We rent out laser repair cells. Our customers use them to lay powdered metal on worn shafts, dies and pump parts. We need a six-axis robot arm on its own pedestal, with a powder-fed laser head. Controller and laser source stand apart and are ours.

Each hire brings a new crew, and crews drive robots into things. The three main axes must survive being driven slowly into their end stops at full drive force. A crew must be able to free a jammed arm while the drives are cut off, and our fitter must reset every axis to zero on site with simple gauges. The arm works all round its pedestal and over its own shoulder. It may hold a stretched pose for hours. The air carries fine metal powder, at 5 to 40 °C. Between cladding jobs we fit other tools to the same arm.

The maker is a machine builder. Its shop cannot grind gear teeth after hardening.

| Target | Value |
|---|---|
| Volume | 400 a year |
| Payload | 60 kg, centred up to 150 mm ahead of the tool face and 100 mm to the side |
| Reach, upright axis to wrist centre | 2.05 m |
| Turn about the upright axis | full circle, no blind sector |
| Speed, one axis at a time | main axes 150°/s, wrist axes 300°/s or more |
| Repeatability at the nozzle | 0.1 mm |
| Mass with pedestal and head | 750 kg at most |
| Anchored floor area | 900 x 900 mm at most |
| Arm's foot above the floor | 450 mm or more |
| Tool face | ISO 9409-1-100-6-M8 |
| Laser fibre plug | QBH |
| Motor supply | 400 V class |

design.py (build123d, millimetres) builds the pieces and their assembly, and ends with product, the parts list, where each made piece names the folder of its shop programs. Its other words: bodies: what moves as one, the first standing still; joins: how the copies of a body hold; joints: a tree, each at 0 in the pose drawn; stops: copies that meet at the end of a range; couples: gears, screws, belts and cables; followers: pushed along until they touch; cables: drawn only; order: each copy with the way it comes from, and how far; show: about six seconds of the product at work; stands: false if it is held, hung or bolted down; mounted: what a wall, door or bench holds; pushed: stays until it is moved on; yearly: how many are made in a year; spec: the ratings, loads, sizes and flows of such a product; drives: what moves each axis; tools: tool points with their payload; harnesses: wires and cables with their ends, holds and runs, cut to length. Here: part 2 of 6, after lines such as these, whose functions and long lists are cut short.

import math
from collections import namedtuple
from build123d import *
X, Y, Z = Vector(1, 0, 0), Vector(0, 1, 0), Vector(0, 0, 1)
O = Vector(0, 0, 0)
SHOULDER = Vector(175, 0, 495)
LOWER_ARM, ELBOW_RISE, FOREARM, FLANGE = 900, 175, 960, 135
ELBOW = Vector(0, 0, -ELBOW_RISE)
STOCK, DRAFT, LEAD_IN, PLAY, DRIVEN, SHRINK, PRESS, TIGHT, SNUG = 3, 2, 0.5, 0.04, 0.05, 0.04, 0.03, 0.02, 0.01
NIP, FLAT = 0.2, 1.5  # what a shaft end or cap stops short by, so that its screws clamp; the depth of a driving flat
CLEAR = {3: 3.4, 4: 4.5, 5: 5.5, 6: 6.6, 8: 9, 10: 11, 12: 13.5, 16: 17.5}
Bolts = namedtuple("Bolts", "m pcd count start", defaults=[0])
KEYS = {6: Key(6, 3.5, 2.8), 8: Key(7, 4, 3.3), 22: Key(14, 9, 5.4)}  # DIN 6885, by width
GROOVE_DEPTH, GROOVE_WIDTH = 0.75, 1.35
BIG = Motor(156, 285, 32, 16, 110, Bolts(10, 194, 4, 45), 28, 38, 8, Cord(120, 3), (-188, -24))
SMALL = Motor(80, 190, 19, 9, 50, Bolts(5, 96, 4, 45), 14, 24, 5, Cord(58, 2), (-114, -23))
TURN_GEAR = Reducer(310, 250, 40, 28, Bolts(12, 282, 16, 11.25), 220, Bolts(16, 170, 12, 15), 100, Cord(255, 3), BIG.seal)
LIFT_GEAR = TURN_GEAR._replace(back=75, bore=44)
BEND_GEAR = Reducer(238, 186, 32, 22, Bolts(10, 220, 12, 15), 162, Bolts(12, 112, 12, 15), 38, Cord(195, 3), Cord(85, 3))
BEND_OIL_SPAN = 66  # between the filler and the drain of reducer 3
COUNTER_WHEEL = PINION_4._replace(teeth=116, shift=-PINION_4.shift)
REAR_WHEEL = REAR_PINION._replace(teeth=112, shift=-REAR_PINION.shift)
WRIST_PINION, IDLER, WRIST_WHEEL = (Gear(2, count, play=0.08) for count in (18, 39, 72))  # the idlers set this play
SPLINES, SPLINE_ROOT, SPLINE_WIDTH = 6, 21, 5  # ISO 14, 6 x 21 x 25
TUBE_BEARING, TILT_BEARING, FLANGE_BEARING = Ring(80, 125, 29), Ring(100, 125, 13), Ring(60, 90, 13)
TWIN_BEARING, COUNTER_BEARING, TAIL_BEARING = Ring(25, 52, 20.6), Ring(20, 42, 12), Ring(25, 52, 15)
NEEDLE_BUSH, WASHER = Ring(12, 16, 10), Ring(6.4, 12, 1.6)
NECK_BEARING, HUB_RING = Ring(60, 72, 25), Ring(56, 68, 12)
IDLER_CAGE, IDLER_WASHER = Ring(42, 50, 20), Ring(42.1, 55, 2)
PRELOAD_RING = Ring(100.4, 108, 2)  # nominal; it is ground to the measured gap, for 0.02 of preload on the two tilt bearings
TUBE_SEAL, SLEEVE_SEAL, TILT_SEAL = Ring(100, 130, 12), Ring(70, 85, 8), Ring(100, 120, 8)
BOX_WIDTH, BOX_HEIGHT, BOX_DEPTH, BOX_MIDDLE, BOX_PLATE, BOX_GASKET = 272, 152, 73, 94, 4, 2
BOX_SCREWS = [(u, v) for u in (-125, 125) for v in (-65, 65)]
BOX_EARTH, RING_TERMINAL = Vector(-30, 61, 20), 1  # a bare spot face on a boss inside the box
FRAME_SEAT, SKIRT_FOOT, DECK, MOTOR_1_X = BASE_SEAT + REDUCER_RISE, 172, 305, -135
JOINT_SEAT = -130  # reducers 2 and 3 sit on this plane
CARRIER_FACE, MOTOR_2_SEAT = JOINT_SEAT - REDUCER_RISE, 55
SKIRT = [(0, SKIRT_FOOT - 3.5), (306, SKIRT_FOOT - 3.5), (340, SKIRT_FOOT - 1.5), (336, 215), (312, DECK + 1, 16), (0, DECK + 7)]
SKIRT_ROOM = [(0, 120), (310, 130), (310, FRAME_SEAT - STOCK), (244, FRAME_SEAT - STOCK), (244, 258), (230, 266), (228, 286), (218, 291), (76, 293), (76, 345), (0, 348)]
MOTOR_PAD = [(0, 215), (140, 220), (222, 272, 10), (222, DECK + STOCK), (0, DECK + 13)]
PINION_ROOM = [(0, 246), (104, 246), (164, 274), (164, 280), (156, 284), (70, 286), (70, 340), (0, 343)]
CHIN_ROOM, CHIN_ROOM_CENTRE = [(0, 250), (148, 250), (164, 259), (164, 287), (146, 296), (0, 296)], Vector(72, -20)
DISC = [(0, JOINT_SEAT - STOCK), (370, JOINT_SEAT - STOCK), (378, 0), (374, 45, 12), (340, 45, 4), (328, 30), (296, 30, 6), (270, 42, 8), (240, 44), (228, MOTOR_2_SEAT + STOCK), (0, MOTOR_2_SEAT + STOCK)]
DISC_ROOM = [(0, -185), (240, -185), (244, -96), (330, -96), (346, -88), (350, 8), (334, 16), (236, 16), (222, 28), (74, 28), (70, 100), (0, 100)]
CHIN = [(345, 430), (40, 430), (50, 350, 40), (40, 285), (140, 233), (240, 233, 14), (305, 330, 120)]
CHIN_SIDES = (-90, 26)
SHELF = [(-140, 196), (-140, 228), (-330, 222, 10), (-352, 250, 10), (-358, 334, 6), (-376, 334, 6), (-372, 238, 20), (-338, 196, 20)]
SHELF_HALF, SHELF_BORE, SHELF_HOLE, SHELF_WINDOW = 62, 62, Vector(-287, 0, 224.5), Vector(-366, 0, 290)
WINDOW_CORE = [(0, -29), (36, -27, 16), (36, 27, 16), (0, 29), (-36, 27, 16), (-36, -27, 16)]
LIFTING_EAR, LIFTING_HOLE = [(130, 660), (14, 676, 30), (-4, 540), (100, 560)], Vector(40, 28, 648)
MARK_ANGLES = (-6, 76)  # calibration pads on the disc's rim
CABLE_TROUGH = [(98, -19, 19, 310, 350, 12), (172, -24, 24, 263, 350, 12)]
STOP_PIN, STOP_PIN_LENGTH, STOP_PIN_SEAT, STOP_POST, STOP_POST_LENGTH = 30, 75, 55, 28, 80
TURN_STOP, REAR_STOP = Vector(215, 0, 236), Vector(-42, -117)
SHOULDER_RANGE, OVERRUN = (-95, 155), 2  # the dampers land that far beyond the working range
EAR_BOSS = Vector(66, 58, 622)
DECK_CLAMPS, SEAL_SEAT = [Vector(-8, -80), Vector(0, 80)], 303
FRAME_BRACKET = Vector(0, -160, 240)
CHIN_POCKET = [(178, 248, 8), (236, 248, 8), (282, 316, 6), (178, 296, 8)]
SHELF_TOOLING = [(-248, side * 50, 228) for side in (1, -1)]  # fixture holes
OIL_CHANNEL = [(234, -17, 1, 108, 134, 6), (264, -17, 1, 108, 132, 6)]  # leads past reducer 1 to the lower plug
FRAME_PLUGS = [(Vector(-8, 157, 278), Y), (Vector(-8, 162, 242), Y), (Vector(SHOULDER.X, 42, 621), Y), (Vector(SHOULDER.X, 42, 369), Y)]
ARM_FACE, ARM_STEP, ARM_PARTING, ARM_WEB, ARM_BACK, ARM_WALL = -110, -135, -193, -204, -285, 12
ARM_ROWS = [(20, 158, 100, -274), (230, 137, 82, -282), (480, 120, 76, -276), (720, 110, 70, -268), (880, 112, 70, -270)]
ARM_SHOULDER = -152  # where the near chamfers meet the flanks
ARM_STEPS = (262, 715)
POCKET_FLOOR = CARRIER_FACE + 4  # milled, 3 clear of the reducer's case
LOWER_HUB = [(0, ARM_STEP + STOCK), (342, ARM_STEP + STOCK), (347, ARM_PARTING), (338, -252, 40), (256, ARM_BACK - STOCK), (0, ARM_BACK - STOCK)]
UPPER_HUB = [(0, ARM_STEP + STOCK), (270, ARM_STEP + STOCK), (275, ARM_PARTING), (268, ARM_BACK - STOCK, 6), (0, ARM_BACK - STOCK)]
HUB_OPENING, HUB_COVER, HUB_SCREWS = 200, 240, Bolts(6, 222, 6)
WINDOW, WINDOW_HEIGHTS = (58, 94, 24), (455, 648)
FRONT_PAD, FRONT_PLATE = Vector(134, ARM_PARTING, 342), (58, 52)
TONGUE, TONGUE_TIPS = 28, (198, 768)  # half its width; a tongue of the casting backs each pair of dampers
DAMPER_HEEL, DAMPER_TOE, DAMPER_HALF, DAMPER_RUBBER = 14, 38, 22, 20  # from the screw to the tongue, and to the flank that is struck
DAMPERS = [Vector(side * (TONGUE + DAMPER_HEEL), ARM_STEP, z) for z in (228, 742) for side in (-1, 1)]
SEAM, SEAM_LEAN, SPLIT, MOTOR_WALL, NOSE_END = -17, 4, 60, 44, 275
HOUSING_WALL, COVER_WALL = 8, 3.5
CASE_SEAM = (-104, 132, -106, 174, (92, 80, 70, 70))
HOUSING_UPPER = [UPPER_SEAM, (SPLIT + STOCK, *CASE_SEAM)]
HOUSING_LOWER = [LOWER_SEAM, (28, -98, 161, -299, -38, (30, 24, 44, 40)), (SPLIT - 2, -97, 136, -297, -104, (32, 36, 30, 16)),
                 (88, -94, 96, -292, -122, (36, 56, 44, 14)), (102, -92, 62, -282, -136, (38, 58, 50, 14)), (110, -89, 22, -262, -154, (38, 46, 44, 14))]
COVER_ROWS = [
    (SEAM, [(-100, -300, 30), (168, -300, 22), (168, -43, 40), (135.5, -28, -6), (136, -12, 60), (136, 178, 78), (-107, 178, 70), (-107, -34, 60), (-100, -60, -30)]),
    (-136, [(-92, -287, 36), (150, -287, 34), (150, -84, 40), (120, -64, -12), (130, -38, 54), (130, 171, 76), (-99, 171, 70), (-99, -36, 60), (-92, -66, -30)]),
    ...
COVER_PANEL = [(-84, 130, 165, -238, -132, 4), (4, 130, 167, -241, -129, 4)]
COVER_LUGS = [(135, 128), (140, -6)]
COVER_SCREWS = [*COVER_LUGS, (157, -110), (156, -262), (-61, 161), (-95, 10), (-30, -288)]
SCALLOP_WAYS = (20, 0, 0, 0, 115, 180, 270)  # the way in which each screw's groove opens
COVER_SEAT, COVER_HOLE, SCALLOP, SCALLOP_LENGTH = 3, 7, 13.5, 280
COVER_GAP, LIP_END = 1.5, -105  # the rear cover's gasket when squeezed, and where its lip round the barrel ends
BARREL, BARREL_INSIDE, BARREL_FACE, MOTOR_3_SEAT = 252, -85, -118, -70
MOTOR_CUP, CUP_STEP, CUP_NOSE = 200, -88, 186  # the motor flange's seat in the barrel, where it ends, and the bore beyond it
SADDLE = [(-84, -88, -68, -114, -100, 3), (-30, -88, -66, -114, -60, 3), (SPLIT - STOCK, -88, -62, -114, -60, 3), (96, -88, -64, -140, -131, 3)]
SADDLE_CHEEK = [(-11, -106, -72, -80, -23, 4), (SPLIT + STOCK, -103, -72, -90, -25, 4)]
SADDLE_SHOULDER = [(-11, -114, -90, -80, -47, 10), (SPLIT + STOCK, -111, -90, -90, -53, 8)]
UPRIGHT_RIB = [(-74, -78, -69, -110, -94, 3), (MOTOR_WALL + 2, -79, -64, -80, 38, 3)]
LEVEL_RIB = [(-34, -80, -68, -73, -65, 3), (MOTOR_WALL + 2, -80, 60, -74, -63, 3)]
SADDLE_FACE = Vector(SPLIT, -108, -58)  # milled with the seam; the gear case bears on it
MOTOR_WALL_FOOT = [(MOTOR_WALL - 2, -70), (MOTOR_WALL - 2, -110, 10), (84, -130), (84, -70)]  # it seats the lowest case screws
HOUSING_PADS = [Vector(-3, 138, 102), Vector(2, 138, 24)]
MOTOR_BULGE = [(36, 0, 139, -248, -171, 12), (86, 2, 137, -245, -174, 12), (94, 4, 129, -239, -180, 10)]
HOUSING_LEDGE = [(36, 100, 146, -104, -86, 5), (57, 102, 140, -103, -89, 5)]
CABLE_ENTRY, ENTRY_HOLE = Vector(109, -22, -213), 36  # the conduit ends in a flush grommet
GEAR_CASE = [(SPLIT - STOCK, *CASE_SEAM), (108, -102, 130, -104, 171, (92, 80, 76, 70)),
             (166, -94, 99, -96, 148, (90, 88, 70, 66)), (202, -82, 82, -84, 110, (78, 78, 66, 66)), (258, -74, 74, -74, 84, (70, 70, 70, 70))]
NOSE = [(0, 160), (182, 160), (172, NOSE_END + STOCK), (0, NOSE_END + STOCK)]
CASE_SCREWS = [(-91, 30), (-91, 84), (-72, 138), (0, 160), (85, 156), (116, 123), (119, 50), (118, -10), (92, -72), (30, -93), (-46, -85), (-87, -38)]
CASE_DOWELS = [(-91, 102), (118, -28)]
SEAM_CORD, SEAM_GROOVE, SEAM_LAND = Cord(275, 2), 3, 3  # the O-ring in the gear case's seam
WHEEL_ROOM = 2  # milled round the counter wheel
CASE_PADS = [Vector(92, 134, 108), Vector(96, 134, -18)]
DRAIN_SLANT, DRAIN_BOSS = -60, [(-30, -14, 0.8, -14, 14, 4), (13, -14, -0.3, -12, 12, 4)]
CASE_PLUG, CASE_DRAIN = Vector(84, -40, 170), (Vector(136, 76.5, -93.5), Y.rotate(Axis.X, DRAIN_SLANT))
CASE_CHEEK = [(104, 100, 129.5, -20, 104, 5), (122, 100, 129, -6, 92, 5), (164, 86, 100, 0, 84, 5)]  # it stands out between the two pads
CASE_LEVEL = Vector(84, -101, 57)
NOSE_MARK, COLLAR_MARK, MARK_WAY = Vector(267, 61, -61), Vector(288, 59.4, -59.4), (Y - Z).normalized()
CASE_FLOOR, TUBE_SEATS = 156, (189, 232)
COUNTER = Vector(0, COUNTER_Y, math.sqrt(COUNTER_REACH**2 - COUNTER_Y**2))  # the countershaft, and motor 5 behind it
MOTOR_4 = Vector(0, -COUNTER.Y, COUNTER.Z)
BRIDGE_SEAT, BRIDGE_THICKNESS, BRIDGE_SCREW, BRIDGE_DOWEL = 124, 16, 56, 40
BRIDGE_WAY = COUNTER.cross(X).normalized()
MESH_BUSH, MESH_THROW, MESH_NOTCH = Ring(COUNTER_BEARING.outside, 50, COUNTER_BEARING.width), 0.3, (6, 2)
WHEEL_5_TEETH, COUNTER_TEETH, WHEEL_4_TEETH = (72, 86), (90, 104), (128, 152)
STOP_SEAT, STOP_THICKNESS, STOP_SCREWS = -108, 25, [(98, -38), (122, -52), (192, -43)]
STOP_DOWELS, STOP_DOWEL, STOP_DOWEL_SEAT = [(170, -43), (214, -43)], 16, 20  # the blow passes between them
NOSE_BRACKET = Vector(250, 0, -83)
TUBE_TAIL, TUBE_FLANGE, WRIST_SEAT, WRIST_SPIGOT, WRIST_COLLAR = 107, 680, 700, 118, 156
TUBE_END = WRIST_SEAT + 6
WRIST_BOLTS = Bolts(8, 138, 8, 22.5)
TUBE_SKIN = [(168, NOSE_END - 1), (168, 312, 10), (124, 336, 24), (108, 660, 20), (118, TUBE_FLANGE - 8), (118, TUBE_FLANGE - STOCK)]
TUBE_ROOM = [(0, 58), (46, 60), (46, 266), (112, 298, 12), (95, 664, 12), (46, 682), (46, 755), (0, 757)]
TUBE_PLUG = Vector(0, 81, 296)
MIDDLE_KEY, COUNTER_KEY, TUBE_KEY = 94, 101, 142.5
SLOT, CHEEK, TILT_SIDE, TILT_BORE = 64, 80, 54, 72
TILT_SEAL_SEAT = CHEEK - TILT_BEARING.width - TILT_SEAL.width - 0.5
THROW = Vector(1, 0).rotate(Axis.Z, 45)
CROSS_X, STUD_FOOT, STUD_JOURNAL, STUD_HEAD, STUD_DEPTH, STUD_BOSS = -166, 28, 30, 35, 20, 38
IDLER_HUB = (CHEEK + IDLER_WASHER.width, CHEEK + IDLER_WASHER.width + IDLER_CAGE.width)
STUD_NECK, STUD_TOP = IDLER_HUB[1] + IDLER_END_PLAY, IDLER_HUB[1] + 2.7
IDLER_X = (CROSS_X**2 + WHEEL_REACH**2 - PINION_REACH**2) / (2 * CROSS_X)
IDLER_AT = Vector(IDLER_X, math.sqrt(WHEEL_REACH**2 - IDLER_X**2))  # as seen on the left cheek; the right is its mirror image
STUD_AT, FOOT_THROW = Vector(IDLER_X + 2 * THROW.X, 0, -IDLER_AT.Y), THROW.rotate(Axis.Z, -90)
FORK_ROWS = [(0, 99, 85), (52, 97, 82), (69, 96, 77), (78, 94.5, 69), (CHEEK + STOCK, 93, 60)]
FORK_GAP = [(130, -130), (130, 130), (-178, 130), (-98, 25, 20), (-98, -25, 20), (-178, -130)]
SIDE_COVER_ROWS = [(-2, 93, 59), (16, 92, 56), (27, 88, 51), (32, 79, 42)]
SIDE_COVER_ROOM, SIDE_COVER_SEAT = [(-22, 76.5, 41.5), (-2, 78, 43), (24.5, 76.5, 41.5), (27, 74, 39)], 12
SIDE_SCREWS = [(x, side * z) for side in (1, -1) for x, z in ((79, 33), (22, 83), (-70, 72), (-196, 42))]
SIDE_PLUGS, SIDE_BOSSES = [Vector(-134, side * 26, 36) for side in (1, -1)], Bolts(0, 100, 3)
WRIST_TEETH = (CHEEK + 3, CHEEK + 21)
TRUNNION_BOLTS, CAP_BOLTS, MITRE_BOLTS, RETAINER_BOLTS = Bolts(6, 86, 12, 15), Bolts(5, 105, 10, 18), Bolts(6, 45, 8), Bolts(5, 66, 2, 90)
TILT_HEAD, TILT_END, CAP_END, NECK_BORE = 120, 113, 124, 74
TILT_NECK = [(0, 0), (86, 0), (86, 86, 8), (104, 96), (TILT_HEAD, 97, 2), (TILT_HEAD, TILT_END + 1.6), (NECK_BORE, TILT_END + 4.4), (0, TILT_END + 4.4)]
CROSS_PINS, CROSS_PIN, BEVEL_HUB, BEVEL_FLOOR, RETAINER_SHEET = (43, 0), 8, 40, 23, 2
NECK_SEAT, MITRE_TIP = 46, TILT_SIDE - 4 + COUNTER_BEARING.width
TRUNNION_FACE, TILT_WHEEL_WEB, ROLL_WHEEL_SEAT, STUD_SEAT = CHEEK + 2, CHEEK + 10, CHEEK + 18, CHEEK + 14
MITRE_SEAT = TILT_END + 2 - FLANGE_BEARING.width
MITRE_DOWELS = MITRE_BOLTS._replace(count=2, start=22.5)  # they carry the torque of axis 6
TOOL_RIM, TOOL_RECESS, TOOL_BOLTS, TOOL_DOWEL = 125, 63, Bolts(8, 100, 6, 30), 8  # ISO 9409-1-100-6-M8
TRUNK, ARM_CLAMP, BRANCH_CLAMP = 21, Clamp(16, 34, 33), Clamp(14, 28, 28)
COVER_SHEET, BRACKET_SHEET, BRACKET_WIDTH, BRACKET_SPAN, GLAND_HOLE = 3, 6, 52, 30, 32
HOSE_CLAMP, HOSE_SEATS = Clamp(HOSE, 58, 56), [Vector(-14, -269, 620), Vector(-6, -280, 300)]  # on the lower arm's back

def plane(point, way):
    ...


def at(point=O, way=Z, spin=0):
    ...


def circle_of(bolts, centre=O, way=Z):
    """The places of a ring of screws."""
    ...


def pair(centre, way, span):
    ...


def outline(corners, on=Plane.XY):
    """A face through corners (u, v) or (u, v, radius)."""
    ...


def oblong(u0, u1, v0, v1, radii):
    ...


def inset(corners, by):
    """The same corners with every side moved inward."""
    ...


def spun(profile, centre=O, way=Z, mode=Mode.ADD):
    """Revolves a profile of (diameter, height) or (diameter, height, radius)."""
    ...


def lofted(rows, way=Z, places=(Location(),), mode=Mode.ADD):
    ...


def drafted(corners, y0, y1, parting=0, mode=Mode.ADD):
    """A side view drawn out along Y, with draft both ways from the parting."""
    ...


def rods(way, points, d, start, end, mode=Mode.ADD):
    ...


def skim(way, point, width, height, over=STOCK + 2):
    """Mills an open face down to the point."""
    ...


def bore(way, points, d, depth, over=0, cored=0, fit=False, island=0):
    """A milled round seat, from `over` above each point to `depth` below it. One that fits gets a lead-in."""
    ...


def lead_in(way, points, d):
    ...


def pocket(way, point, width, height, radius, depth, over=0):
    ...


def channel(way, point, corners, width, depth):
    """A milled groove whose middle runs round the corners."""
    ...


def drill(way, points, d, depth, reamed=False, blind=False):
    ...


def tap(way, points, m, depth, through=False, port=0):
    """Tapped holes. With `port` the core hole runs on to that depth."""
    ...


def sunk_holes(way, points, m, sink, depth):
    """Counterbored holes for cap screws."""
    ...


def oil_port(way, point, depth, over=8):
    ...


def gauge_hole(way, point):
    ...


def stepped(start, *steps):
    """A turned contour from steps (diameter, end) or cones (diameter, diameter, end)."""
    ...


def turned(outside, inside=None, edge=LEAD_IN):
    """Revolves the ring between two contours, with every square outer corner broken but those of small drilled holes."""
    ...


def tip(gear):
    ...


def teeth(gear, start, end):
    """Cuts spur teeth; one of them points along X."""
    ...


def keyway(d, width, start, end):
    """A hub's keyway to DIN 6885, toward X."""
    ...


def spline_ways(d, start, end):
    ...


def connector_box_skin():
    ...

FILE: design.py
def make_connector_box():
    with BuildPart() as box:
        add(connector_box_skin())
        skim(-Z, O, BOX_WIDTH + 8, BOX_HEIGHT + 8, over=3)
        skim(Z, Z * BOX_DEPTH, BOX_WIDTH + 8, BOX_HEIGHT + 8, over=3)
        drill(Z, [(u, v, BOX_DEPTH) for u, v in BOX_SCREWS], 7.5, BOX_DEPTH)
        bore(Z, [BOX_EARTH - Y * 5], 22, 0, over=3)
        tap(Z, [BOX_EARTH], 5, 12)
    return box.part


# ---------------------------------------------------------------- frame

def on_deck(point):
    """A place on the deck, which falls away from the axis by its draft, and the way it faces."""
    slope = (SKIRT[-1][1] - SKIRT[-2][1]) / (SKIRT[-2][0] / 2)
    return point + Z * (SKIRT[-1][1] - slope * point.length), (Z + point.normalized() * slope).normalized()


def front_lug():
    """Its end lies flat on the damper that lands on it."""
    damper = DAMPERS[1] + X * DAMPER_TOE
    ends = [SHOULDER + (damper + Z * rise - X * 4).rotate(Axis.Y, SHOULDER_RANGE[1] + OVERRUN) for rise in (DAMPER_HALF, -DAMPER_HALF - 8)]
    return [(56, ends[0].Z, 6), *[(end.X, end.Z, 3) for end in ends], (56, 296, 6)]


def frame_skin():
    with BuildPart() as skin:
        spun(SKIRT)
        lofted(CABLE_TROUGH, -Y, mode=Mode.SUBTRACT)
        spun(MOTOR_PAD, X * MOTOR_1_X)
        drafted(CHIN, *CHIN_SIDES)
        drafted(CHIN_POCKET, CHIN_SIDES[0], -CHIN_SIDES[1], CHIN_SIDES[0], Mode.SUBTRACT)
        drafted(front_lug(), ARM_STEP + 2, 0)
        drafted(SHELF, -SHELF_HALF, SHELF_HALF)
        drafted(LIFTING_EAR, -10, LIFTING_HOLE.Y)
        spun(DISC, SHOULDER, Y)
        lofted([(20, 163, 184, -15, 15, 3), (52, 165, 182, -13, 13, 3)], places=[at(SHOULDER, Y, -angle) for angle in MARK_ANGLES])
        for point, way in FRAME_PLUGS[2:]:
            spun([(0, -20), (36, -20), (30, 4), (0, 4)], point, way)
        spun([(0, -34), (26, -34), (22, 0, 2), (0, 0)], EAR_BOSS, Y)
    return skin.part


def frame_room():
    with BuildPart() as room:
        spun(SKIRT_ROOM)
        spun(PINION_ROOM, X * MOTOR_1_X)
        spun(CHIN_ROOM, CHIN_ROOM_CENTRE)
        lofted(OIL_CHANNEL)
        spun(DISC_ROOM, SHOULDER, Y)
        with Locations(at(SHELF_WINDOW, X)):
            add(extrude(outline(WINDOW_CORE), 36, both=True, mode=Mode.PRIVATE))
    return room.part


def make_frame():
    motor_1, motor_2, seat_2 = Vector(MOTOR_1_X, 0, DECK), SHOULDER + Y * MOTOR_2_SEAT, SHOULDER + Y * JOINT_SEAT
    with BuildPart() as frame:
        add(frame_skin())
        add(frame_room(), mode=Mode.SUBTRACT)
        drill(Z, SHELF_TOOLING, CLEAR[6], 34)
        # axis 1
        bore(-Z, [Z * SKIRT_FOOT], 350, 0, over=STOCK + 1, cored=306)
        bore(-Z, [Z * FRAME_SEAT], TURN_GEAR.rim - 1, 0, over=STOCK + 1, cored=240)
        bore(-Z, [Z * SKIRT_FOOT], TURN_GEAR.rim + 6, FRAME_SEAT - SKIRT_FOOT, cored=TURN_GEAR.rim)
        bore(-Z, [Z * FRAME_SEAT], TURN_GEAR.spigot, TURN_GEAR.back + 2, cored=240, fit=True)
        tap(-Z, circle_of(TURN_GEAR.case_bolts, Z * FRAME_SEAT), 12, 21)
        pocket(Z, motor_1, BIG.side + 8, BIG.side + 8, 11, 0, over=11)
        bore(Z, [motor_1], BIG.pilot, 5, cored=66, fit=True)
        tap(Z, circle_of(BIG.bolts, motor_1), BIG.bolts.m, 17)  # the front two open above the oil; their screws take thread sealant
        bore(-Z, [Z * SEAL_SEAT], SLEEVE_SEAL.outside, 0, over=11, cored=72, fit=True)
        # axis 2
        bore(Y, [motor_2], 236, 0, over=STOCK, cored=68)
        bore(Y, [motor_2], BIG.pilot, 5, cored=68, fit=True)
        tap(Y, circle_of(BIG.bolts, motor_2, Y), BIG.bolts.m, 18)
        bore(-Y, [seat_2], 374, 0, over=4, cored=236)
        bore(-Y, [seat_2], LIFT_GEAR.spigot, 36, cored=238, fit=True)
        tap(-Y, circle_of(LIFT_GEAR.case_bolts, seat_2, Y), 12, 21)
        # lifting eyes, stop pins, oil plugs and harness
        drill(Y, [LIFTING_HOLE], 25, 40)
        bore(-Z, [SHELF_HOLE - Z * 28], SHELF_BORE, 29, over=4)
        bore(-Z, [TURN_STOP], STOP_PIN + 6, 0, over=4)
        bore(-Z, [TURN_STOP], STOP_PIN, STOP_PIN_SEAT, fit=True)
        for point, way in ((TURN_STOP + Z * STOP_PIN_SEAT, -Z), on_deck(REAR_STOP)):
            tap(way, [point], 12, 19)
        tap(Y, [EAR_BOSS], 8, 14)
        gauge_hole(Y, (0, 169.5, 182))
        for angle in MARK_ANGLES:
            gauge_hole(Y, SHOULDER + Vector(173.5, 52, 0).rotate(Axis.Y, -angle))
        for point, way in FRAME_PLUGS:
            oil_port(way, point, 48, over=14)
        for (point, way), clamp in zip(map(on_deck, DECK_CLAMPS), (ARM_CLAMP, BRANCH_CLAMP)):
            tap(way, pair(point, X, clamp.span), 6, 10)
        pocket(-Y, FRAME_BRACKET + Z * 10, 84, 50, 11, 0, over=10)
        tap(-Y, pair(FRAME_BRACKET, X, BRACKET_SPAN), 6, 12)
    return frame.part


# ---------------------------------------------------------------- lower arm

def arm_section(z, half, near_half, far, wall=0):
    flank = [(near_half, ARM_FACE, 16), (half - 2, ARM_SHOULDER, 24), (half, ARM_PARTING), (half - 2, far + 42, 24), (near_half - 4, far, 24)]
    corners = inset(flank + [(-x, *rest) for x, *rest in flank[::-1]], wall)
    return outline([(x, y, *[r - wall / 2 for r in radius]) for x, y, *radius in corners], Plane.XY.offset(z))


def arm_steps(wall=0):
    """Sets the near face back at both ends, where the frame and the elbow housing turn."""
    floor = ARM_STEP + STOCK - 0.5 - wall
    for step, tongue_tip, way in zip(ARM_STEPS, TONGUE_TIPS, (-1, 1)):
        edge = step - way * wall
        corners = [(-100, edge - way * 5), (floor, edge + way * 2, 4), (floor, edge + way * 400), (-100, edge + way * 400)]
        with BuildPart() as relief:
            extrude(outline(corners, plane(O, X)), 200, both=True)
            if not wall:
                drafted(oblong(-TONGUE - STOCK, TONGUE + STOCK, *sorted((tongue_tip, edge - way * 20)), 8), floor - 1, -99, floor - 1, Mode.SUBTRACT)
        add(relief.part, mode=Mode.SUBTRACT)


def lower_arm_skin():
    with BuildPart() as skin:
        loft([arm_section(*row) for row in ARM_ROWS])
        arm_steps()
        spun(LOWER_HUB, O, Y)
        spun(UPPER_HUB, Z * LOWER_ARM, Y)
        drafted(oblong(FRONT_PAD.X - 14, FRONT_PAD.X + STOCK, FRONT_PAD.Z - 30, FRONT_PAD.Z + 30, 3), ARM_PARTING - 32, ARM_PARTING + 32, ARM_PARTING)
    return skin.part


def lower_arm_room():
    web, rim, mouth = ARM_WEB - STOCK, ARM_BACK + 16, HUB_OPENING
    with BuildPart() as room:
        loft([arm_section(*row, ARM_WALL) for row in ARM_ROWS])
        arm_steps(ARM_WALL + 6)
        for centre, reducer, wide in ((O, LIFT_GEAR, 312), (Z * LOWER_ARM, BEND_GEAR, 244)):
            rods(Y, [centre], reducer.rim + 34, ARM_FACE, web, Mode.SUBTRACT)
            spun([(0, web), (wide, web, 6), (wide - 4, -246, 12), (mouth + 8, rim), (mouth, rim), (mouth - 3, ARM_BACK - 45), (0, ARM_BACK - 45)], centre, Y)
        for z in WINDOW_HEIGHTS:
            width, height, radius = WINDOW
            drafted(oblong(STOCK - width / 2, width / 2 - STOCK, z + STOCK - height / 2, z - STOCK + height / 2, radius - 4), ARM_FACE - 20, ARM_FACE + 35, ARM_FACE - 20)
    return room.part


def lower_arm_pockets():
    """The two pockets in which the reducers lie, as cast."""
    with BuildPart() as pockets:
        for centre, reducer in ((O, LIFT_GEAR), (Z * LOWER_ARM, BEND_GEAR)):
            spun([(0, POCKET_FLOOR + STOCK), (reducer.rim + 8, POCKET_FLOOR + STOCK, 4), (reducer.rim + 12, ARM_STEP + 8), (0, ARM_STEP + 8)], centre, Y)
    return pockets.part


def make_lower_arm():
    with BuildPart() as arm:
        add(lower_arm_skin())
        add(lower_arm_pockets(), mode=Mode.SUBTRACT)
        add(lower_arm_room(), mode=Mode.SUBTRACT)
        for centre, reducer, step, tongue_tip, way in zip((O, Z * LOWER_ARM), (LIFT_GEAR, BEND_GEAR), ARM_STEPS, TONGUE_TIPS, (1, -1)):
            width, length = reducer.rim / 2 + 30 - TONGUE, abs(step - tongue_tip) + 20
            near, far = tongue_tip - way, centre.Z - way * (reducer.rim / 2 + 30)
            pocket(Y, (0, ARM_STEP, (near + far) / 2), reducer.rim + 60, abs(far - near), 11, 0, over=8)
            for side in (1, -1):
                pocket(Y, (side * (TONGUE + width / 2), ARM_STEP, step - way * (3 + length / 2)), width, length, 11, 0, over=ARM_FACE - ARM_STEP + 1)
            gauge_hole(Y, (0, ARM_FACE, tongue_tip + way * 12))
            bore(Y, [centre + Y * POCKET_FLOOR], reducer.rim, 0, over=STOCK + 1)
            bore(Y, [centre + Y * POCKET_FLOOR], reducer.carrier, POCKET_FLOOR - CARRIER_FACE, fit=True)
            drill(Y, circle_of(reducer.carrier_bolts, centre + Y * CARRIER_FACE, Y), CLEAR[reducer.carrier_bolts.m], CARRIER_FACE - ARM_WEB + STOCK)
            bore(-Y, [centre + Y * ARM_BACK], 276, 0, over=STOCK + 1, cored=HUB_OPENING - 4)
            bore(-Y, [centre + Y * ARM_WEB], HUB_OPENING - 4, 0, over=STOCK + 1)
            tap(-Y, circle_of(HUB_SCREWS, centre + Y * ARM_BACK, Y), HUB_SCREWS.m, 12)
        for z in WINDOW_HEIGHTS:
            pocket(Y, (0, ARM_FACE, z), *WINDOW, ARM_WALL + 7)
        for seat in HOSE_SEATS:
            pocket(-Y, seat, HOSE_CLAMP.span + 24, 26, 9, 0, over=4)
        tap(-Y, [hole for seat in HOSE_SEATS for hole in pair(seat, X, HOSE_CLAMP.span)], 6, ARM_WALL + 1, through=True)
        tap(Y, DAMPERS, 6, 17, through=True)
        tap(-Y, pair((0, ARM_WEB, LOWER_ARM), Z, BEND_OIL_SPAN), 12, 13, port=CARRIER_FACE - ARM_WEB + 1)
        pocket(-Y, FRONT_PAD + Vector(12, -32, 0), 24, 84, 11, 65)
        tap(X, [FRONT_PAD], 6, 11)
    return arm.part


# ---------------------------------------------------------------- elbow housing, rear cover and gear case

SEAM_WAY = X.rotate(Axis.Y, -SEAM_LEAN)


def on_seam(y, z):
    return Vector(SEAM - z * math.tan(math.radians(SEAM_LEAN)), y, z)


def lobe(rows, wall=0, end_wall=0, ruled=False):
    """One lobe of the elbow housing, from the leaning seam to its closed end; with a wall, the room inside it."""
    sections = []
    rows = [row for row in rows[:-1] if row[0] < rows[-1][0] - end_wall] + rows[-1:]
    for k, (x, *sides, radii) in enumerate(rows):
        before, after = rows[max(k - 1, 0)], rows[min(k + 1, len(rows) - 1)]
        slopes = [(b - a) / (after[0] - before[0]) for a, b in zip(before[1:5], after[1:5])]
        back = end_wall * (k == len(rows) - 1)
        y0, y1, z0, z1 = (side - slope * back + inward * wall * math.hypot(1, slope) for side, slope, inward in zip(sides, slopes, (1, -1, 1, -1)))
        on = plane(X * (x - back), X) if k else plane(X * (SEAM - 0.5 * bool(wall)), SEAM_WAY)
        sections.append(outline(oblong(y0, y1, z0 / on.z_dir.X, z1 / on.z_dir.X, tuple(r - wall for r in radii)), on))
    with BuildPart() as solid:
        loft(sections, ruled=ruled)
    return solid.part


def seam_line():
    """The line of the O-ring between the elbow housing and the gear case."""
    by = SEAM_LAND + SEAM_GROOVE / 2
    return [(y, z, radius - by) for y, z, radius in inset(oblong(*CASE_SEAM), by)]


def seam_lugs(length):
    start = -math.copysign(3, length)
    with BuildPart() as lug:
        for y, z in COVER_LUGS:
            spun([(0, start), (20, start), (20 - 0.1 * abs(length - start), length), (0, length)], on_seam(y, z), X)
        split(bisect_by=plane(X * SEAM, SEAM_WAY), keep=Keep.TOP if length > 0 else Keep.BOTTOM)
    return lug.part


def elbow_housing_skin():
    with BuildPart() as skin:
        add(seam_lugs(26))
        add(lobe(HOUSING_UPPER))
        add(lobe(HOUSING_LOWER, ruled=True))
        for pad in HOUSING_PADS:
            spun([(0, -14), (36, -14), (26, 2), (0, 2)], pad, Y)
        lofted(MOTOR_BULGE, X)
        lofted(HOUSING_LEDGE, X)
    return skin.part


def barrel_saddle():
    with BuildPart() as saddle:
        for rows in (SADDLE, SADDLE_CHEEK, SADDLE_SHOULDER, UPRIGHT_RIB, LEVEL_RIB):
            lofted(rows, X)
        rods(Y, [ELBOW], CUP_NOSE - 2 * STOCK, 0, JOINT_SEAT, Mode.SUBTRACT)
    return saddle.part

def elbow_housing_casting():
    wall = HOUSING_WALL
    with BuildPart() as room:
        add(lobe(HOUSING_UPPER, wall, SPLIT - MOTOR_WALL + 2 * STOCK - 1))
        add(lobe(HOUSING_LOWER, wall, wall + 1, ruled=True))
        lofted([(x - wall, y0 + wall, y1 - wall, z0 + wall, z1 - wall, radius - wall / 2) for x, y0, y1, z0, z1, radius in MOTOR_BULGE], X)
        for y, z in COVER_SCREWS[len(COVER_LUGS):]:
            spun([(0, -8), (21, -8), (19, 26, 6), (0, 26)], on_seam(y, z), X, Mode.SUBTRACT)
        extrude(outline(MOTOR_WALL_FOOT, Plane.XZ), BARREL, both=True, mode=Mode.SUBTRACT)
    with BuildPart() as casting:
        add(elbow_housing_skin())
        add(room.part, mode=Mode.SUBTRACT)
        rods(Y, [ELBOW], BARREL, BARREL_INSIDE, BARREL_FACE - STOCK)
        add(barrel_saddle())
        rods(Y, [ELBOW], CUP_NOSE - 2 * STOCK, MOTOR_3_SEAT, JOINT_SEAT, Mode.SUBTRACT)
        rods(Y, [ELBOW], MOTOR_CUP - 2 * STOCK, CUP_STEP - STOCK, JOINT_SEAT, Mode.SUBTRACT)
    return casting.part


def make_elbow_housing():
    wall = X * MOTOR_WALL
    motors = [wall, wall + COUNTER, wall + MOTOR_4]
    with BuildPart() as housing:
        add(elbow_housing_casting())
        skim(-Y, ELBOW + Y * BARREL_FACE, BARREL + 8, BARREL + 8)
        bore(-Y, [ELBOW + Y * BARREL_FACE], MOTOR_CUP, CUP_STEP - BARREL_FACE, cored=CUP_NOSE - 10, fit=True)
        bore(-Y, [ELBOW + Y * CUP_STEP], CUP_NOSE, MOTOR_3_SEAT - CUP_STEP + 0.5, cored=CUP_NOSE - 10)
        tap(-Y, circle_of(BEND_GEAR.case_bolts, ELBOW + Y * BARREL_FACE, Y), 10, 24)
        pocket(X, (SPLIT, 14, 36), 248, 288, 80, 0, over=30)
        pocket(X, SADDLE_FACE, 44, 36, 11, 0, over=20)
        channel(X, X * SPLIT, seam_line(), SEAM_GROOVE, GROOVE_DEPTH * SEAM_CORD.thickness)
        drill(X, [(SPLIT, y, z) for y, z in CASE_SCREWS], CLEAR[8], SPLIT - MOTOR_WALL + STOCK)
        drill(X, [(SPLIT, y, z) for y, z in CASE_DOWELS], 6, 11, reamed=True, blind=True)
        bore(X, [CABLE_ENTRY], ENTRY_HOLE + 12, 0, over=7)
        bore(X, [CABLE_ENTRY], ENTRY_HOLE, HOUSING_WALL + 2)
        pocket(-X, wall + Z * COUNTER.Z, 2 * COUNTER.Y + SMALL.side + 6, SMALL.side + 6, 11, 0, over=STOCK)
        pocket(-X, wall, SMALL.side + 6, SMALL.side + 6, 11, 0, over=STOCK)
        bore(X, [centre + X * (SPLIT - MOTOR_WALL) for centre in motors], SMALL.pilot, SPLIT - MOTOR_WALL + STOCK + 1, fit=True)
        lead_in(-X, motors, SMALL.pilot)
        tap(-X, [hole for centre in motors for hole in circle_of(SMALL.bolts, centre, X)], SMALL.bolts.m, 11)
        bore(-X, [(MOTOR_WALL, y, z) for y, z in CASE_SCREWS], 14, 0, over=MOTOR_WALL - SEAM)
        tap(-X, [on_seam(y, z) - X for y, z in COVER_SCREWS], 6, 17)
        bore(Y, HOUSING_PADS, 32, 0, over=3)
        tap(Y, HOUSING_PADS, 8, 14, through=True)
        gauge_hole(-Z, ELBOW + Vector(0, BARREL_FACE + 8, -BARREL / 2))
    return housing.part


def cover_panel(wall):
    with BuildPart() as panel:
        lofted([(x + wall, y0, y1 - 0.8 * wall, z0 + wall, z1 - wall, radius) for x, y0, y1, z0, z1, radius in COVER_PANEL], X)
        split(bisect_by=plane(X * SEAM, SEAM_WAY), keep=Keep.BOTTOM)
    return panel.part


def cover_section(x, corners, by):
    on = plane(X * x, SEAM_WAY if x >= SEAM else X)
    return outline([(y, z / on.z_dir.X, abs(radius - by)) for y, z, radius in inset(corners, by)], on)


def cover_shell(wall):
    """The rear cover's two lobes, rounded off between the last two rows; with a wall, the room inside them."""
    (start, near), (end, far) = COVER_ROWS[-2:]
    radius, rounds = start - end - wall, []
    for turn in map(math.radians, range(0, 81, 20)):
        share = radius * math.sin(turn) / (start - end)
        corners = [tuple(a + (b - a) * share for a, b in zip(*both)) for both in zip(near, far)]
        rounds.append(cover_section(start - radius * math.sin(turn), corners, wall + radius * (1 - math.cos(turn))))
    with BuildPart() as shell:
        loft([cover_section(x + 0.5 * bool(wall) * (x == SEAM), corners, wall) for x, corners in COVER_ROWS[:-1]])
        loft(rounds)
    return shell.part


def rear_cover_skin(wall=0):
    rows = [(share * SCALLOP_LENGTH, SCALLOP + wall - 4.9 * share) for share in (0, 0.5, 1)]
    with BuildPart() as groove:
        loft([outline(oblong(-half, 76 + half, -half, half, (half - 1, 8, 8, half - 1)), Plane.XY.offset(z)) for z, half in rows])
    with BuildPart() as skin:
        add(cover_shell(wall))
        for screw, outward in zip(COVER_SCREWS, SCALLOP_WAYS):
            seat = on_seam(*screw) - X * (COVER_SEAT - 3 * wall)
            add(at(seat - X * SCALLOP_LENGTH, X, outward) * groove.part, mode=Mode.SUBTRACT)
            if screw not in COVER_LUGS:  # the deep grooves blend into the wall
                fillet([edge for edge in skin.edges(Select.NEW) if (edge.center() - seat).X < -15], 1.5 * COVER_WALL - wall)
        add(cover_panel(wall))
        if not wall:
            add(seam_lugs(-COVER_SEAT))
    return skin.part


def barrel_notch():
    with BuildPart() as notch:
        rods(Y, [ELBOW + X * COVER_GAP], BARREL + 4, BARREL_INSIDE + 2, JOINT_SEAT)  # round the barrel once the cover stands on its gasket
    return notch.part


def make_rear_cover():
    with BuildPart() as cover:
        add(rear_cover_skin())
        add(rear_cover_skin(COVER_WALL), mode=Mode.SUBTRACT)
        add(barrel_notch(), mode=Mode.SUBTRACT)
        rods(X, [on_seam(y, z) for y, z in COVER_SCREWS], COVER_HOLE, 2, -COVER_SEAT - 1, Mode.SUBTRACT)
    return cover.part


def make_cover_gasket():
    """One moulding, drawn as squeezed. It closes the rear cover's seam, and its lip the gap round the barrel."""
    seam, seats, thickness = COVER_ROWS[0][1], [on_seam(y, z) for y, z in COVER_SCREWS], COVER_GAP * SEAM_WAY.X
    with BuildPart() as gasket:
        spun([(BARREL - 13, BARREL_INSIDE + 2), (BARREL + 4, BARREL_INSIDE + 2), (BARREL + 4, LIP_END), (BARREL - 13, LIP_END)], ELBOW, Y)
        split(bisect_by=plane(X * SEAM, SEAM_WAY), keep=Keep.BOTTOM)
        extrude(cover_section(SEAM, seam, 0) - cover_section(SEAM, seam, COVER_WALL), thickness, -SEAM_WAY)
        rods(SEAM_WAY, seats, 20, 0, -thickness)
        rods(Y, [ELBOW], BARREL, BARREL_INSIDE, JOINT_SEAT, Mode.SUBTRACT)
        rods(X, seats, COVER_HOLE, 2, -COVER_GAP - 2, Mode.SUBTRACT)
    return gasket.part


def gear_case_skin():
    start = SPLIT - STOCK
    with BuildPart() as skin:
        lofted(GEAR_CASE, X)
        spun(NOSE, O, X)
        lofted(CASE_CHEEK, X)
        lofted(DRAIN_BOSS, X, [Pos(CASE_DRAIN[0]) * Rot(DRAIN_SLANT, 0, 0)])
        for x, y, z in CASE_PADS:
            lofted([(start, y - 30, y + 3, z - 17, z + 17, 5), (x + 16, y - 30, y + 1.5, z - 14, z + 14, 5)], X)
        lofted([(start, STOP_SEAT - 4.8, -50, -68, -18, 5), (232, STOP_SEAT - 1.5, -50, -64, -22, 5)], X)
        for y in (-30, 12, 54):
            lofted([(120, y - 12, y + 12, 100, 160, 8), (182, y - 10, y + 10, 100, 140, 8)], X)
    return skin.part


def gear_case_room():
    wall = HOUSING_WALL + 1
    rows = [(x, y0 + wall, y1 - wall, z0 + wall, z1 - wall, tuple(r - wall for r in radii)) for x, y0, y1, z0, z1, radii in GEAR_CASE[:3]]
    with BuildPart() as room:
        lofted([(SPLIT - 45, *rows[1][1:]), *rows], X)
        split(bisect_by=plane(X * (CASE_FLOOR - 1), X), keep=Keep.BOTTOM)
        rods(X, [(0, y, z) for y, z in CASE_SCREWS + CASE_DOWELS + [(STOP_SEAT + 16, STOP_SCREWS[0][1])]], 22, SPLIT - STOCK, CASE_FLOOR, Mode.SUBTRACT)
        rods(X, pair(COUNTER, BRIDGE_WAY, 2 * BRIDGE_SCREW - 12), 38, BRIDGE_SEAT - 2, CASE_FLOOR, Mode.SUBTRACT)
        cored = TUBE_BEARING.outside - 15
        spun([(0, SPLIT - 20), (178, SPLIT - 20), (176, CASE_FLOOR - 1), (cored, CASE_FLOOR - 1), (cored, NOSE_END), (cored - 3, NOSE_END + 40), (0, NOSE_END + 40)], O, X)
    return room.part


def make_gear_case():
    with BuildPart() as case:
        add(gear_case_skin())
        add(gear_case_room(), mode=Mode.SUBTRACT)
        skim(-X, (SPLIT, 12, 34), 264, 294)
        bore(-X, [COUNTER + X * SPLIT], round(tip(COUNTER_WHEEL)) + 2 * WHEEL_ROOM, COUNTER_TEETH[1] + WHEEL_ROOM - SPLIT, cored=136)
        bore(-X, [X * TUBE_SEATS[0]], TUBE_BEARING.outside, 0, over=TUBE_SEATS[0] - CASE_FLOOR + 2, cored=106, fit=True)
        bore(-X, [COUNTER + BRIDGE_WAY * MESH_THROW + X * CASE_FLOOR], MESH_BUSH.outside, MESH_BUSH.width, over=2, fit=True)
        bore(-X, [COUNTER + X * (CASE_FLOOR + COUNTER_BEARING.width)], 35, 1.5)
        bridge = COUNTER + X * BRIDGE_SEAT
        bore(-X, pair(bridge, BRIDGE_WAY, 2 * BRIDGE_SCREW - 12), 42, 0, over=3)
        tap(-X, pair(bridge, BRIDGE_WAY, 2 * BRIDGE_SCREW), 8, 16)
        drill(-X, pair(bridge, BRIDGE_WAY, 2 * BRIDGE_DOWEL) + [(SPLIT, y, z) for y, z in CASE_DOWELS], 6, 11, reamed=True, blind=True)
        tap(-X, [(SPLIT, y, z) for y, z in CASE_SCREWS], 8, 22)
        skim(X, X * NOSE_END, 184, 184)
        bore(X, [X * NOSE_END], TUBE_BEARING.outside, NOSE_END - TUBE_SEATS[1], cored=106, fit=True)
        bore(X, [X * NOSE_END], TUBE_SEAL.outside, TUBE_SEAL.width, cored=TUBE_BEARING.outside - 1, fit=True)
        lead_in(X, [X * (NOSE_END - TUBE_SEAL.width)], TUBE_BEARING.outside)
        bore(Y, CASE_PADS, 22, 0, over=4)
        tap(Y, CASE_PADS, 6, 8)
        skim(-Y, (145, STOP_SEAT, -43), 180, 56, over=6)
        drill(-Y, [(x, STOP_SEAT, z) for x, z in STOP_DOWELS], STOP_DOWEL, STOP_DOWEL_SEAT + 1, reamed=True, blind=True)
        tap(-Y, [(x, STOP_SEAT, z) for x, z in STOP_SCREWS], 10, 18)
        pocket(X, (NOSE_END, 0, NOSE_BRACKET.Z - 12), 84, 24, 11, 54)
        tap(-Z, pair(NOSE_BRACKET, X, BRACKET_SPAN), 6, 12)
        oil_port(Z, CASE_PLUG, 18)
        oil_port(-Y, CASE_LEVEL, 18, over=4)
        tap(CASE_DRAIN[1], [CASE_DRAIN[0] + CASE_DRAIN[1] * 3], 12, 22, through=True)
        gauge_hole(MARK_WAY, NOSE_MARK)
    return case.part


# ---------------------------------------------------------------- forearm and wrist

def tube_journal():
    shoulder = TUBE_SEATS[1] + TUBE_BEARING.width
    return stepped(TUBE_TAIL, (77, 80, TUBE_TAIL + 1.5), (TUBE_BEARING.bore, shoulder), (TUBE_SEAL.bore - 2, TUBE_SEAL.bore, shoulder + 2), (TUBE_SEAL.bore, NOSE_END + 2))


def tube_flange():
    return stepped(TUBE_FLANGE - STOCK, (WRIST_COLLAR, WRIST_SEAT), (WRIST_SPIGOT - PLAY, TUBE_END - 1), (WRIST_SPIGOT - PLAY, WRIST_SPIGOT - 2, TUBE_END))


def forearm_tube_room():
    with BuildPart() as room:
        spun(TUBE_ROOM)
    return room.part


def make_forearm_tube():
    with BuildPart() as tube:
        spun([(0, TUBE_TAIL), *tube_journal(), (TUBE_SKIN[0][0], NOSE_END + 2), *TUBE_SKIN[1:], *tube_flange(), (0, TUBE_END)])
        add(forearm_tube_room(), mode=Mode.SUBTRACT)
        rods(Z, [O], TAIL_BEARING.outside, TUBE_TAIL, TUBE_TAIL + TAIL_BEARING.width + 1, Mode.SUBTRACT)
        rods(Z, [O], TWIN_BEARING.outside, TUBE_END, TUBE_END - TWIN_BEARING.width, Mode.SUBTRACT)
        drill(Z, circle_of(WRIST_BOLTS, Z * WRIST_SEAT), CLEAR[8], WRIST_SEAT - TUBE_FLANGE + STOCK)
        tap(Z, circle_of(RETAINER_BOLTS, Z * TUBE_END), RETAINER_BOLTS.m, 11)
        pocket(X, (TUBE_BEARING.bore / 2, 0, TUBE_KEY), 22, 35, 3.5, KEYS[22].in_shaft)
        gauge_hole((X + Y).normalized(), (-COLLAR_MARK.Z, COLLAR_MARK.Y, COLLAR_MARK.X))
        oil_port(Y, TUBE_PLUG, 38)
    return tube.part


def teardrop(level, front, rear, way, rear_x=CROSS_X):
    """The wrist's side view: a circle at the wrist centre, one at the cross shafts, and their tangents."""
    slope = math.asin((front - rear) / rear_x)
    upper, lower = Vector(math.sin(slope), math.cos(slope)), Vector(math.sin(slope), -math.cos(slope))
    tail = X * rear_x
    rim = [Edge.make_three_point_arc(lower * front, X * front, upper * front), Edge.make_line(upper * front, tail + upper * rear),
           Edge.make_three_point_arc(tail + upper * rear, tail - X * rear, tail + lower * rear), Edge.make_line(tail + lower * rear, lower * front)]
    return plane(way * level, way) * Face(Wire(rim))


def wrist_fork_skin():
    back = WRIST_SEAT - FOREARM
    with BuildPart() as skin:
        for way in (Y, -Y):
            loft([teardrop(*row, way) for row in FORK_ROWS], ruled=True)
        spun([(0, back - STOCK - 2), (WRIST_COLLAR, back - 2), (WRIST_COLLAR + 2, back + 60), (WRIST_COLLAR - 16, back + 110), (0, back + 110)], O, X)
    return skin.part


def wrist_fork_room():
    back, cored = WRIST_SEAT - FOREARM, WRIST_SPIGOT - 4
    with BuildPart() as room:
        drafted(FORK_GAP, -SLOT, SLOT)
        spun([(0, back - 45), (cored, back - 42), (cored, CROSS_X - 22), (80, CROSS_X), (0, CROSS_X)], O, X)
        spun([(0, -52), (120, -52, 14), (120, 52, 14), (0, 52)], X * CROSS_X, Y)
        for way in (Y, -Y):  # bosses for the lip seals and the idler studs
            spun([(0, TILT_SIDE + 2), (134, TILT_SIDE + 2, 2), (138, SLOT + 2), (0, SLOT + 2)], O, way, Mode.SUBTRACT)
            spun([(0, STUD_BOSS), (43, STUD_BOSS, 4), (46, SLOT + 2), (0, SLOT + 2)], STUD_AT, way, Mode.SUBTRACT)
        spun([(0, -112), (107, -112), (110, -CHEEK), (110, CHEEK), (107, 112), (0, 112)], O, Y)
    return room.part


def make_wrist_fork():
    back = X * (WRIST_SEAT - FOREARM)
    with BuildPart() as fork:
        add(wrist_fork_skin())
        add(wrist_fork_room(), mode=Mode.SUBTRACT)
        for way in (Y, -Y):
            side = way * CHEEK
            skim(way, side - X * 68, 340, 200)
            bore(way, [side], TILT_SEAL.outside - 6, CHEEK - TILT_SIDE - 1, cored=106)
            bore(way, [side], TILT_BEARING.outside, TILT_BEARING.width, cored=TILT_SEAL.outside - 7, fit=True)
            bore(way, [side - way * TILT_BEARING.width], TILT_SEAL.outside, CHEEK - TILT_BEARING.width - TILT_SEAL_SEAT, cored=TILT_SEAL.outside - 7, fit=True)
            bore(way, [side + X * CROSS_X], TWIN_BEARING.outside - 6, 30)
            bore(way, [side + X * CROSS_X], TWIN_BEARING.outside, TWIN_BEARING.width, cored=TWIN_BEARING.outside - 7, fit=True)
            bore(way, [side + STUD_AT], STUD_FOOT, STUD_DEPTH, fit=True)
            tap(way, [side + STUD_AT - way * STUD_DEPTH], 10, CHEEK - STUD_DEPTH - STUD_BOSS + 4)
            tap(way, circle_of(RETAINER_BOLTS, side + X * CROSS_X, way) + [side + Vector(x, 0, z) for x, z in SIDE_SCREWS], 5, 11)
        skim(-X, back, 166, 166)
        bore(-X, [back], WRIST_SPIGOT, 8, cored=WRIST_SPIGOT - 8, fit=True)
        tap(-X, circle_of(WRIST_BOLTS, back, X), WRIST_BOLTS.m, 20)
        gauge_hole(X, (95.5, 72, 0))
    return fork.part


def side_cover_skin():
    with BuildPart() as skin:
        loft([teardrop(*row, Z) for row in SIDE_COVER_ROWS])
        spun([(0, 30), (150, 30), (110, 36, 60), (0, 36)])
        for plug in SIDE_PLUGS:
            spun([(0, -6), (36, -6), (28, 2), (0, 2)], plug)
        for boss in circle_of(SIDE_BOSSES):
            spun([(0, 32), (20, 32), (15, 38, 1), (8, 38), (6, 36.5), (0, 36.5)], boss)
    return skin.part


def side_cover_room():
    with BuildPart() as room:
        loft([teardrop(*row, Z) for row in SIDE_COVER_ROOM], ruled=True)
        for idler in pair(X * IDLER_X, Y, 2 * IDLER_AT.Y):  # one cover serves either cheek
            spun([(0, -22), (tip(IDLER) + 3, -22), (tip(IDLER) + 7, -2), (tip(IDLER) + 4, 23), (0, 23)], idler)
    return room.part


def make_side_cover():
    seats = [(x, y, SIDE_COVER_SEAT) for x, y in SIDE_SCREWS]
    with BuildPart() as cover:
        add(side_cover_skin())
        add(side_cover_room(), mode=Mode.SUBTRACT)
        skim(-Z, X * -68, 340, 200, over=3)
        bore(Z, [Vector(x, y, z) + Vector(max(x, 0), y).normalized() * 5 for x, y, z in seats], 20, 0, over=22)
        drill(Z, seats, CLEAR[5], SIDE_COVER_SEAT)
        for plug in SIDE_PLUGS:
            oil_port(Z, plug, 18, over=3)
    return cover.part


def tilt_body_skin():
    with BuildPart() as skin:
        spun([(0, -TILT_SIDE - 2), (109, -TILT_SIDE - 2), (114, 0), (109, TILT_SIDE + 2), (0, TILT_SIDE + 2)], O, Y)
        spun(TILT_NECK, O, X)
    return skin.part


def tilt_body_room():
    cored = TILT_BORE - 5
    with BuildPart() as room:
        spun([(0, -82), (cored - 2, -82), (cored, -34), (90, -30, 6), (90, 30, 6), (cored, 34), (cored - 2, 82), (0, 82)], O, Y)
        spun([(0, 0), *stepped(0, (cored, NECK_SEAT + NECK_BEARING.width), (cored, NECK_BORE, NECK_SEAT + NECK_BEARING.width + 6), (NECK_BORE, 145)), (0, 147)], O, X)
    return room.part


def make_tilt_body():
    with BuildPart() as body:
        add(tilt_body_skin())
        add(tilt_body_room(), mode=Mode.SUBTRACT)
        for way in (Y, -Y):
            bore(way, [way * TILT_SIDE], 116, 0, over=3, cored=TILT_BORE - 9)
            bore(way, [way * TILT_SIDE], TILT_BORE, 26, cored=TILT_BORE - 9, fit=True)
            tap(way, circle_of(TRUNNION_BOLTS, way * TILT_SIDE, way), TRUNNION_BOLTS.m, 15)
        skim(X, X * TILT_END, 128, 128)
        bore(X, [X * TILT_END], FLANGE_BEARING.outside, FLANGE_BEARING.width - 2, cored=NECK_BORE - 3, fit=True)
        bore(X, [X * (TILT_END - FLANGE_BEARING.width + 2)], 80, 1, cored=NECK_BORE - 3)
        tap(X, circle_of(CAP_BOLTS, X * TILT_END, X), CAP_BOLTS.m, 11)
        bore(X, [X * NECK_SEAT], NECK_BEARING.outside - SHRINK, 0, over=NECK_BEARING.width + 6, cored=TILT_BORE - 8, fit=True)
        bore(X, [X * NECK_SEAT], NECK_BEARING.outside - 1, 24, cored=TILT_BORE - 8)  # the mitre gear's teeth pass
        gauge_hole(Y, (TILT_END - 8, TILT_HEAD / 2, 0))
    return body.part


def trunnion_journal(shoulder):
    """The cone leads the seal's lip on."""
    d = TILT_BEARING.bore + PRESS
    return (TILT_BORE - PLAY, TILT_SIDE), (d - 3, d, TILT_SIDE + 3), (d, shoulder)


def make_tilt_wheel():
    """The last wheel of axis 5; its hub is the tilt body's left trunnion, and carries the tip of the mitre shaft."""
    with BuildPart() as wheel:
        turned(stepped(TILT_SIDE - 4, *trunnion_journal(CHEEK + PRELOAD_RING.width), (107, WRIST_TEETH[0]), (tip(WRIST_WHEEL), WRIST_TEETH[1])),
               stepped(TILT_SIDE - 4, (COUNTER_BEARING.outside, MITRE_TIP), (36, MITRE_TIP + 4), (70, TILT_WHEEL_WEB), (116, WRIST_TEETH[1])))
        drill(Z, circle_of(TRUNNION_BOLTS, Z * TILT_WHEEL_WEB), CLEAR[6], TILT_WHEEL_WEB - TILT_SIDE)
        teeth(WRIST_WHEEL, *WRIST_TEETH)
    return wheel.part


def make_preload_ring():
    """It lies between the tilt wheel's shoulder and the inner ring of the left tilt bearing."""
    return make_ring(*PRELOAD_RING)


def make_trunnion():
    with BuildPart() as trunnion:
        turned(stepped(TILT_SIDE - 8, *trunnion_journal(CHEEK), (107, TRUNNION_FACE)),
               stepped(TILT_SIDE - 8, (46, TRUNNION_FACE - TWIN_BEARING.width), (TWIN_BEARING.outside, TRUNNION_FACE)))
        drill(Z, circle_of(TRUNNION_BOLTS, Z * TRUNNION_FACE), CLEAR[6], TRUNNION_FACE - TILT_SIDE)
        tap(Z, circle_of(RETAINER_BOLTS, Z * TRUNNION_FACE), RETAINER_BOLTS.m, 11)
    return trunnion.part


def make_roll_wheel():
    """The last spur wheel of axis 6, on the mitre gear's shank."""
    with BuildPart() as wheel:
        turned(stepped(TRUNNION_FACE, (40, WRIST_TEETH[0]), (tip(WRIST_WHEEL), WRIST_TEETH[1])), stepped(TRUNNION_FACE, (SPLINE_ROOT, ROLL_WHEEL_SEAT), (38, WRIST_TEETH[1])))
        bore(-Z, [Z * WRIST_TEETH[0]], 116, 7, island=42)
        drill(-Z, circle_of(Bolts(0, 79, 6), Z * (WRIST_TEETH[0] + 7)), 24, WRIST_TEETH[1] - WRIST_TEETH[0] - 7)
        spline_ways(TWIN_BEARING.bore, TRUNNION_FACE, ROLL_WHEEL_SEAT)
        teeth(WRIST_WHEEL, *WRIST_TEETH)
    return wheel.part


def make_idler():
    """Its ground bore is the outer race of its needle cage."""
    start, end = IDLER_HUB
    with BuildPart() as idler:
        turned(stepped(start, (56, WRIST_TEETH[0]), (tip(IDLER), WRIST_TEETH[1]), (56, end)), stepped(start, (IDLER_CAGE.outside, end)))
        teeth(IDLER, *WRIST_TEETH)
    return idler.part


def make_idler_sleeve():
    """The needles' inner race. Its flange keeps the idler and the cage on, and has flats to turn it by."""
    with BuildPart() as race:
        turned(stepped(CHEEK, (IDLER_CAGE.bore, STUD_NECK), (56, STUD_TOP)), stepped(CHEEK, (26, STUD_TOP)))
        bore(Z, [THROW + Z * STUD_TOP], STUD_HEAD + 0.5, STUD_TOP - STUD_NECK, cored=23)
        bore(Z, [THROW + Z * STUD_NECK], STUD_JOURNAL, STUD_NECK - CHEEK + 0.5, cored=23)
        lead_in(Z, [THROW + Z * STUD_NECK], STUD_JOURNAL)
        for side in (1, -1):
            pocket(Z, (side * (26 + 6), 0, STUD_TOP), 12, 36, 5.5, 3)
    return race.part


def make_idler_stud():
    """A pin spanner turns it in its eccentric foot. The screw draws its head on the sleeve and the sleeve on the cheek, which locks both."""
    foot = CHEEK - STUD_DEPTH + NIP
    with BuildPart() as stud:
        turned(stepped(foot, (STUD_JOURNAL - SNUG, STUD_NECK), (STUD_HEAD, STUD_TOP)))
        bore(-Z, [FOOT_THROW + Z * foot], STUD_FOOT + 40, STUD_DEPTH, island=STUD_FOOT - TIGHT)
        sunk_holes(Z, [FOOT_THROW + Z * STUD_TOP], 10, STUD_TOP - STUD_SEAT, STUD_TOP - foot)
        drill(Z, pair(Z * STUD_TOP, THROW, 24), 3, 4, blind=True)
    return stud.part


def cross_shaft_head():
    return (TWIN_BEARING.bore + SNUG, CHEEK), (30.5, WRIST_TEETH[0]), (tip(WRIST_PINION), WRIST_TEETH[1])


def make_cross_shaft_5():
    with BuildPart() as shaft:
        turned(stepped(BEVEL_FLOOR, *cross_shaft_head()), stepped(BEVEL_FLOOR, (NEEDLE_BUSH.outside - TIGHT, BEVEL_FLOOR + NEEDLE_BUSH.width + 2), (0, WRIST_TEETH[1])))
        drill(X, [(TWIN_BEARING.bore / 2, 0, CROSS_PINS[0])], CROSS_PIN, TWIN_BEARING.bore, reamed=True)
        teeth(WRIST_PINION, *WRIST_TEETH)
    return shaft.part


def make_cross_shaft_6():
    """Its tip runs in a needle bush in cross shaft 5."""
    with BuildPart() as shaft:
        turned(stepped(-BEVEL_FLOOR - NEEDLE_BUSH.width, (NEEDLE_BUSH.bore - PLAY, 2 - BEVEL_FLOOR), *cross_shaft_head()))
        drill(X, [(TWIN_BEARING.bore / 2, 0, CROSS_PINS[1])], CROSS_PIN, TWIN_BEARING.bore, reamed=True)
        teeth(WRIST_PINION, *WRIST_TEETH)
    return shaft.part


def make_bearing_retainer():
    with BuildPart() as retainer:
        with BuildSketch():
            Circle(28)
            SlotCenterToCenter(RETAINER_BOLTS.pcd, 12, rotation=RETAINER_BOLTS.start)
            Circle(23, mode=Mode.SUBTRACT)
            with Locations(*circle_of(RETAINER_BOLTS)):
                Circle(CLEAR[RETAINER_BOLTS.m] / 2, mode=Mode.SUBTRACT)
        extrude(amount=RETAINER_SHEET)
    return retainer.part


def make_nose_cap():
    with BuildPart() as cap:
        turned(stepped(TILT_END + NIP, (TILT_HEAD, CAP_END)), stepped(TILT_END + NIP, (FLANGE_BEARING.outside, TILT_END + 2), (SLEEVE_SEAL.outside, CAP_END)))
        sunk_holes(Z, circle_of(CAP_BOLTS, Z * CAP_END), CAP_BOLTS.m, 5, CAP_END - TILT_END)
        gauge_hole(X, (TILT_HEAD / 2, 0, (TILT_END + CAP_END) / 2))
    return cap.part


def make_hub_ring():
    """The inner ring of the flange bearing stands on it."""
    with BuildPart() as ring:
        turned(stepped(0, (HUB_RING.outside, HUB_RING.width)), stepped(0, (HUB_RING.bore, HUB_RING.width)))
    return ring.part


def make_tool_flange():
    """It stops short of the mitre hub, so that its screws clamp the bearing's inner ring on the hub ring."""
    back = MITRE_SEAT + NIP
    with BuildPart() as flange:
        turned(stepped(back, (FLANGE_BEARING.bore + SNUG, TILT_END + 2), (SLEEVE_SEAL.bore, CAP_END + 1), (TOOL_RIM, FLANGE)),
               stepped(back, (30, back + 7), (0, FLANGE - 6), (TOOL_RECESS, FLANGE)))
        sunk_holes(Z, circle_of(MITRE_BOLTS, Z * (FLANGE - 6)), MITRE_BOLTS.m, 7, FLANGE - 6 - back)
        drill(-Z, circle_of(MITRE_DOWELS, Z * back), MITRE_DOWELS.m, 11, reamed=True, blind=True)
        tap(Z, circle_of(TOOL_BOLTS, Z * FLANGE), TOOL_BOLTS.m, FLANGE - CAP_END - 1, through=True)
        drill(Z, [(TOOL_BOLTS.pcd / 2, 0, FLANGE)], TOOL_DOWEL, FLANGE - CAP_END - 1, reamed=True)
        gauge_hole(X, (TOOL_RIM / 2, 0, FLANGE - 5))
    return flange.part


# ---------------------------------------------------------------- gears and shafts of the gear case

def make_bearing_spacer():
    """Its length is picked for the taper bearings' preload, so the lock nut clamps wheel 4 hard."""
    with BuildPart() as spacer:
        turned(stepped(TUBE_SEATS[0], (94, TUBE_SEATS[1])), stepped(TUBE_SEATS[0], (TUBE_BEARING.bore + 0.2, TUBE_SEATS[1])))
    return spacer.part


def make_wheel_4():
    """Shrunk on the forearm tube, over its key."""
    start, end = WHEEL_4_TEETH[0] - 3, TUBE_SEATS[0] - TUBE_BEARING.width
    with BuildPart() as wheel:
        turned(stepped(start, (100, WHEEL_4_TEETH[0]), (tip(REAR_WHEEL), WHEEL_4_TEETH[1]), (98, end)), stepped(start, (TUBE_BEARING.bore - SHRINK, end)))
        keyway(TUBE_BEARING.bore, 22, start, end)
        teeth(REAR_WHEEL, *WHEEL_4_TEETH)
    return wheel.part
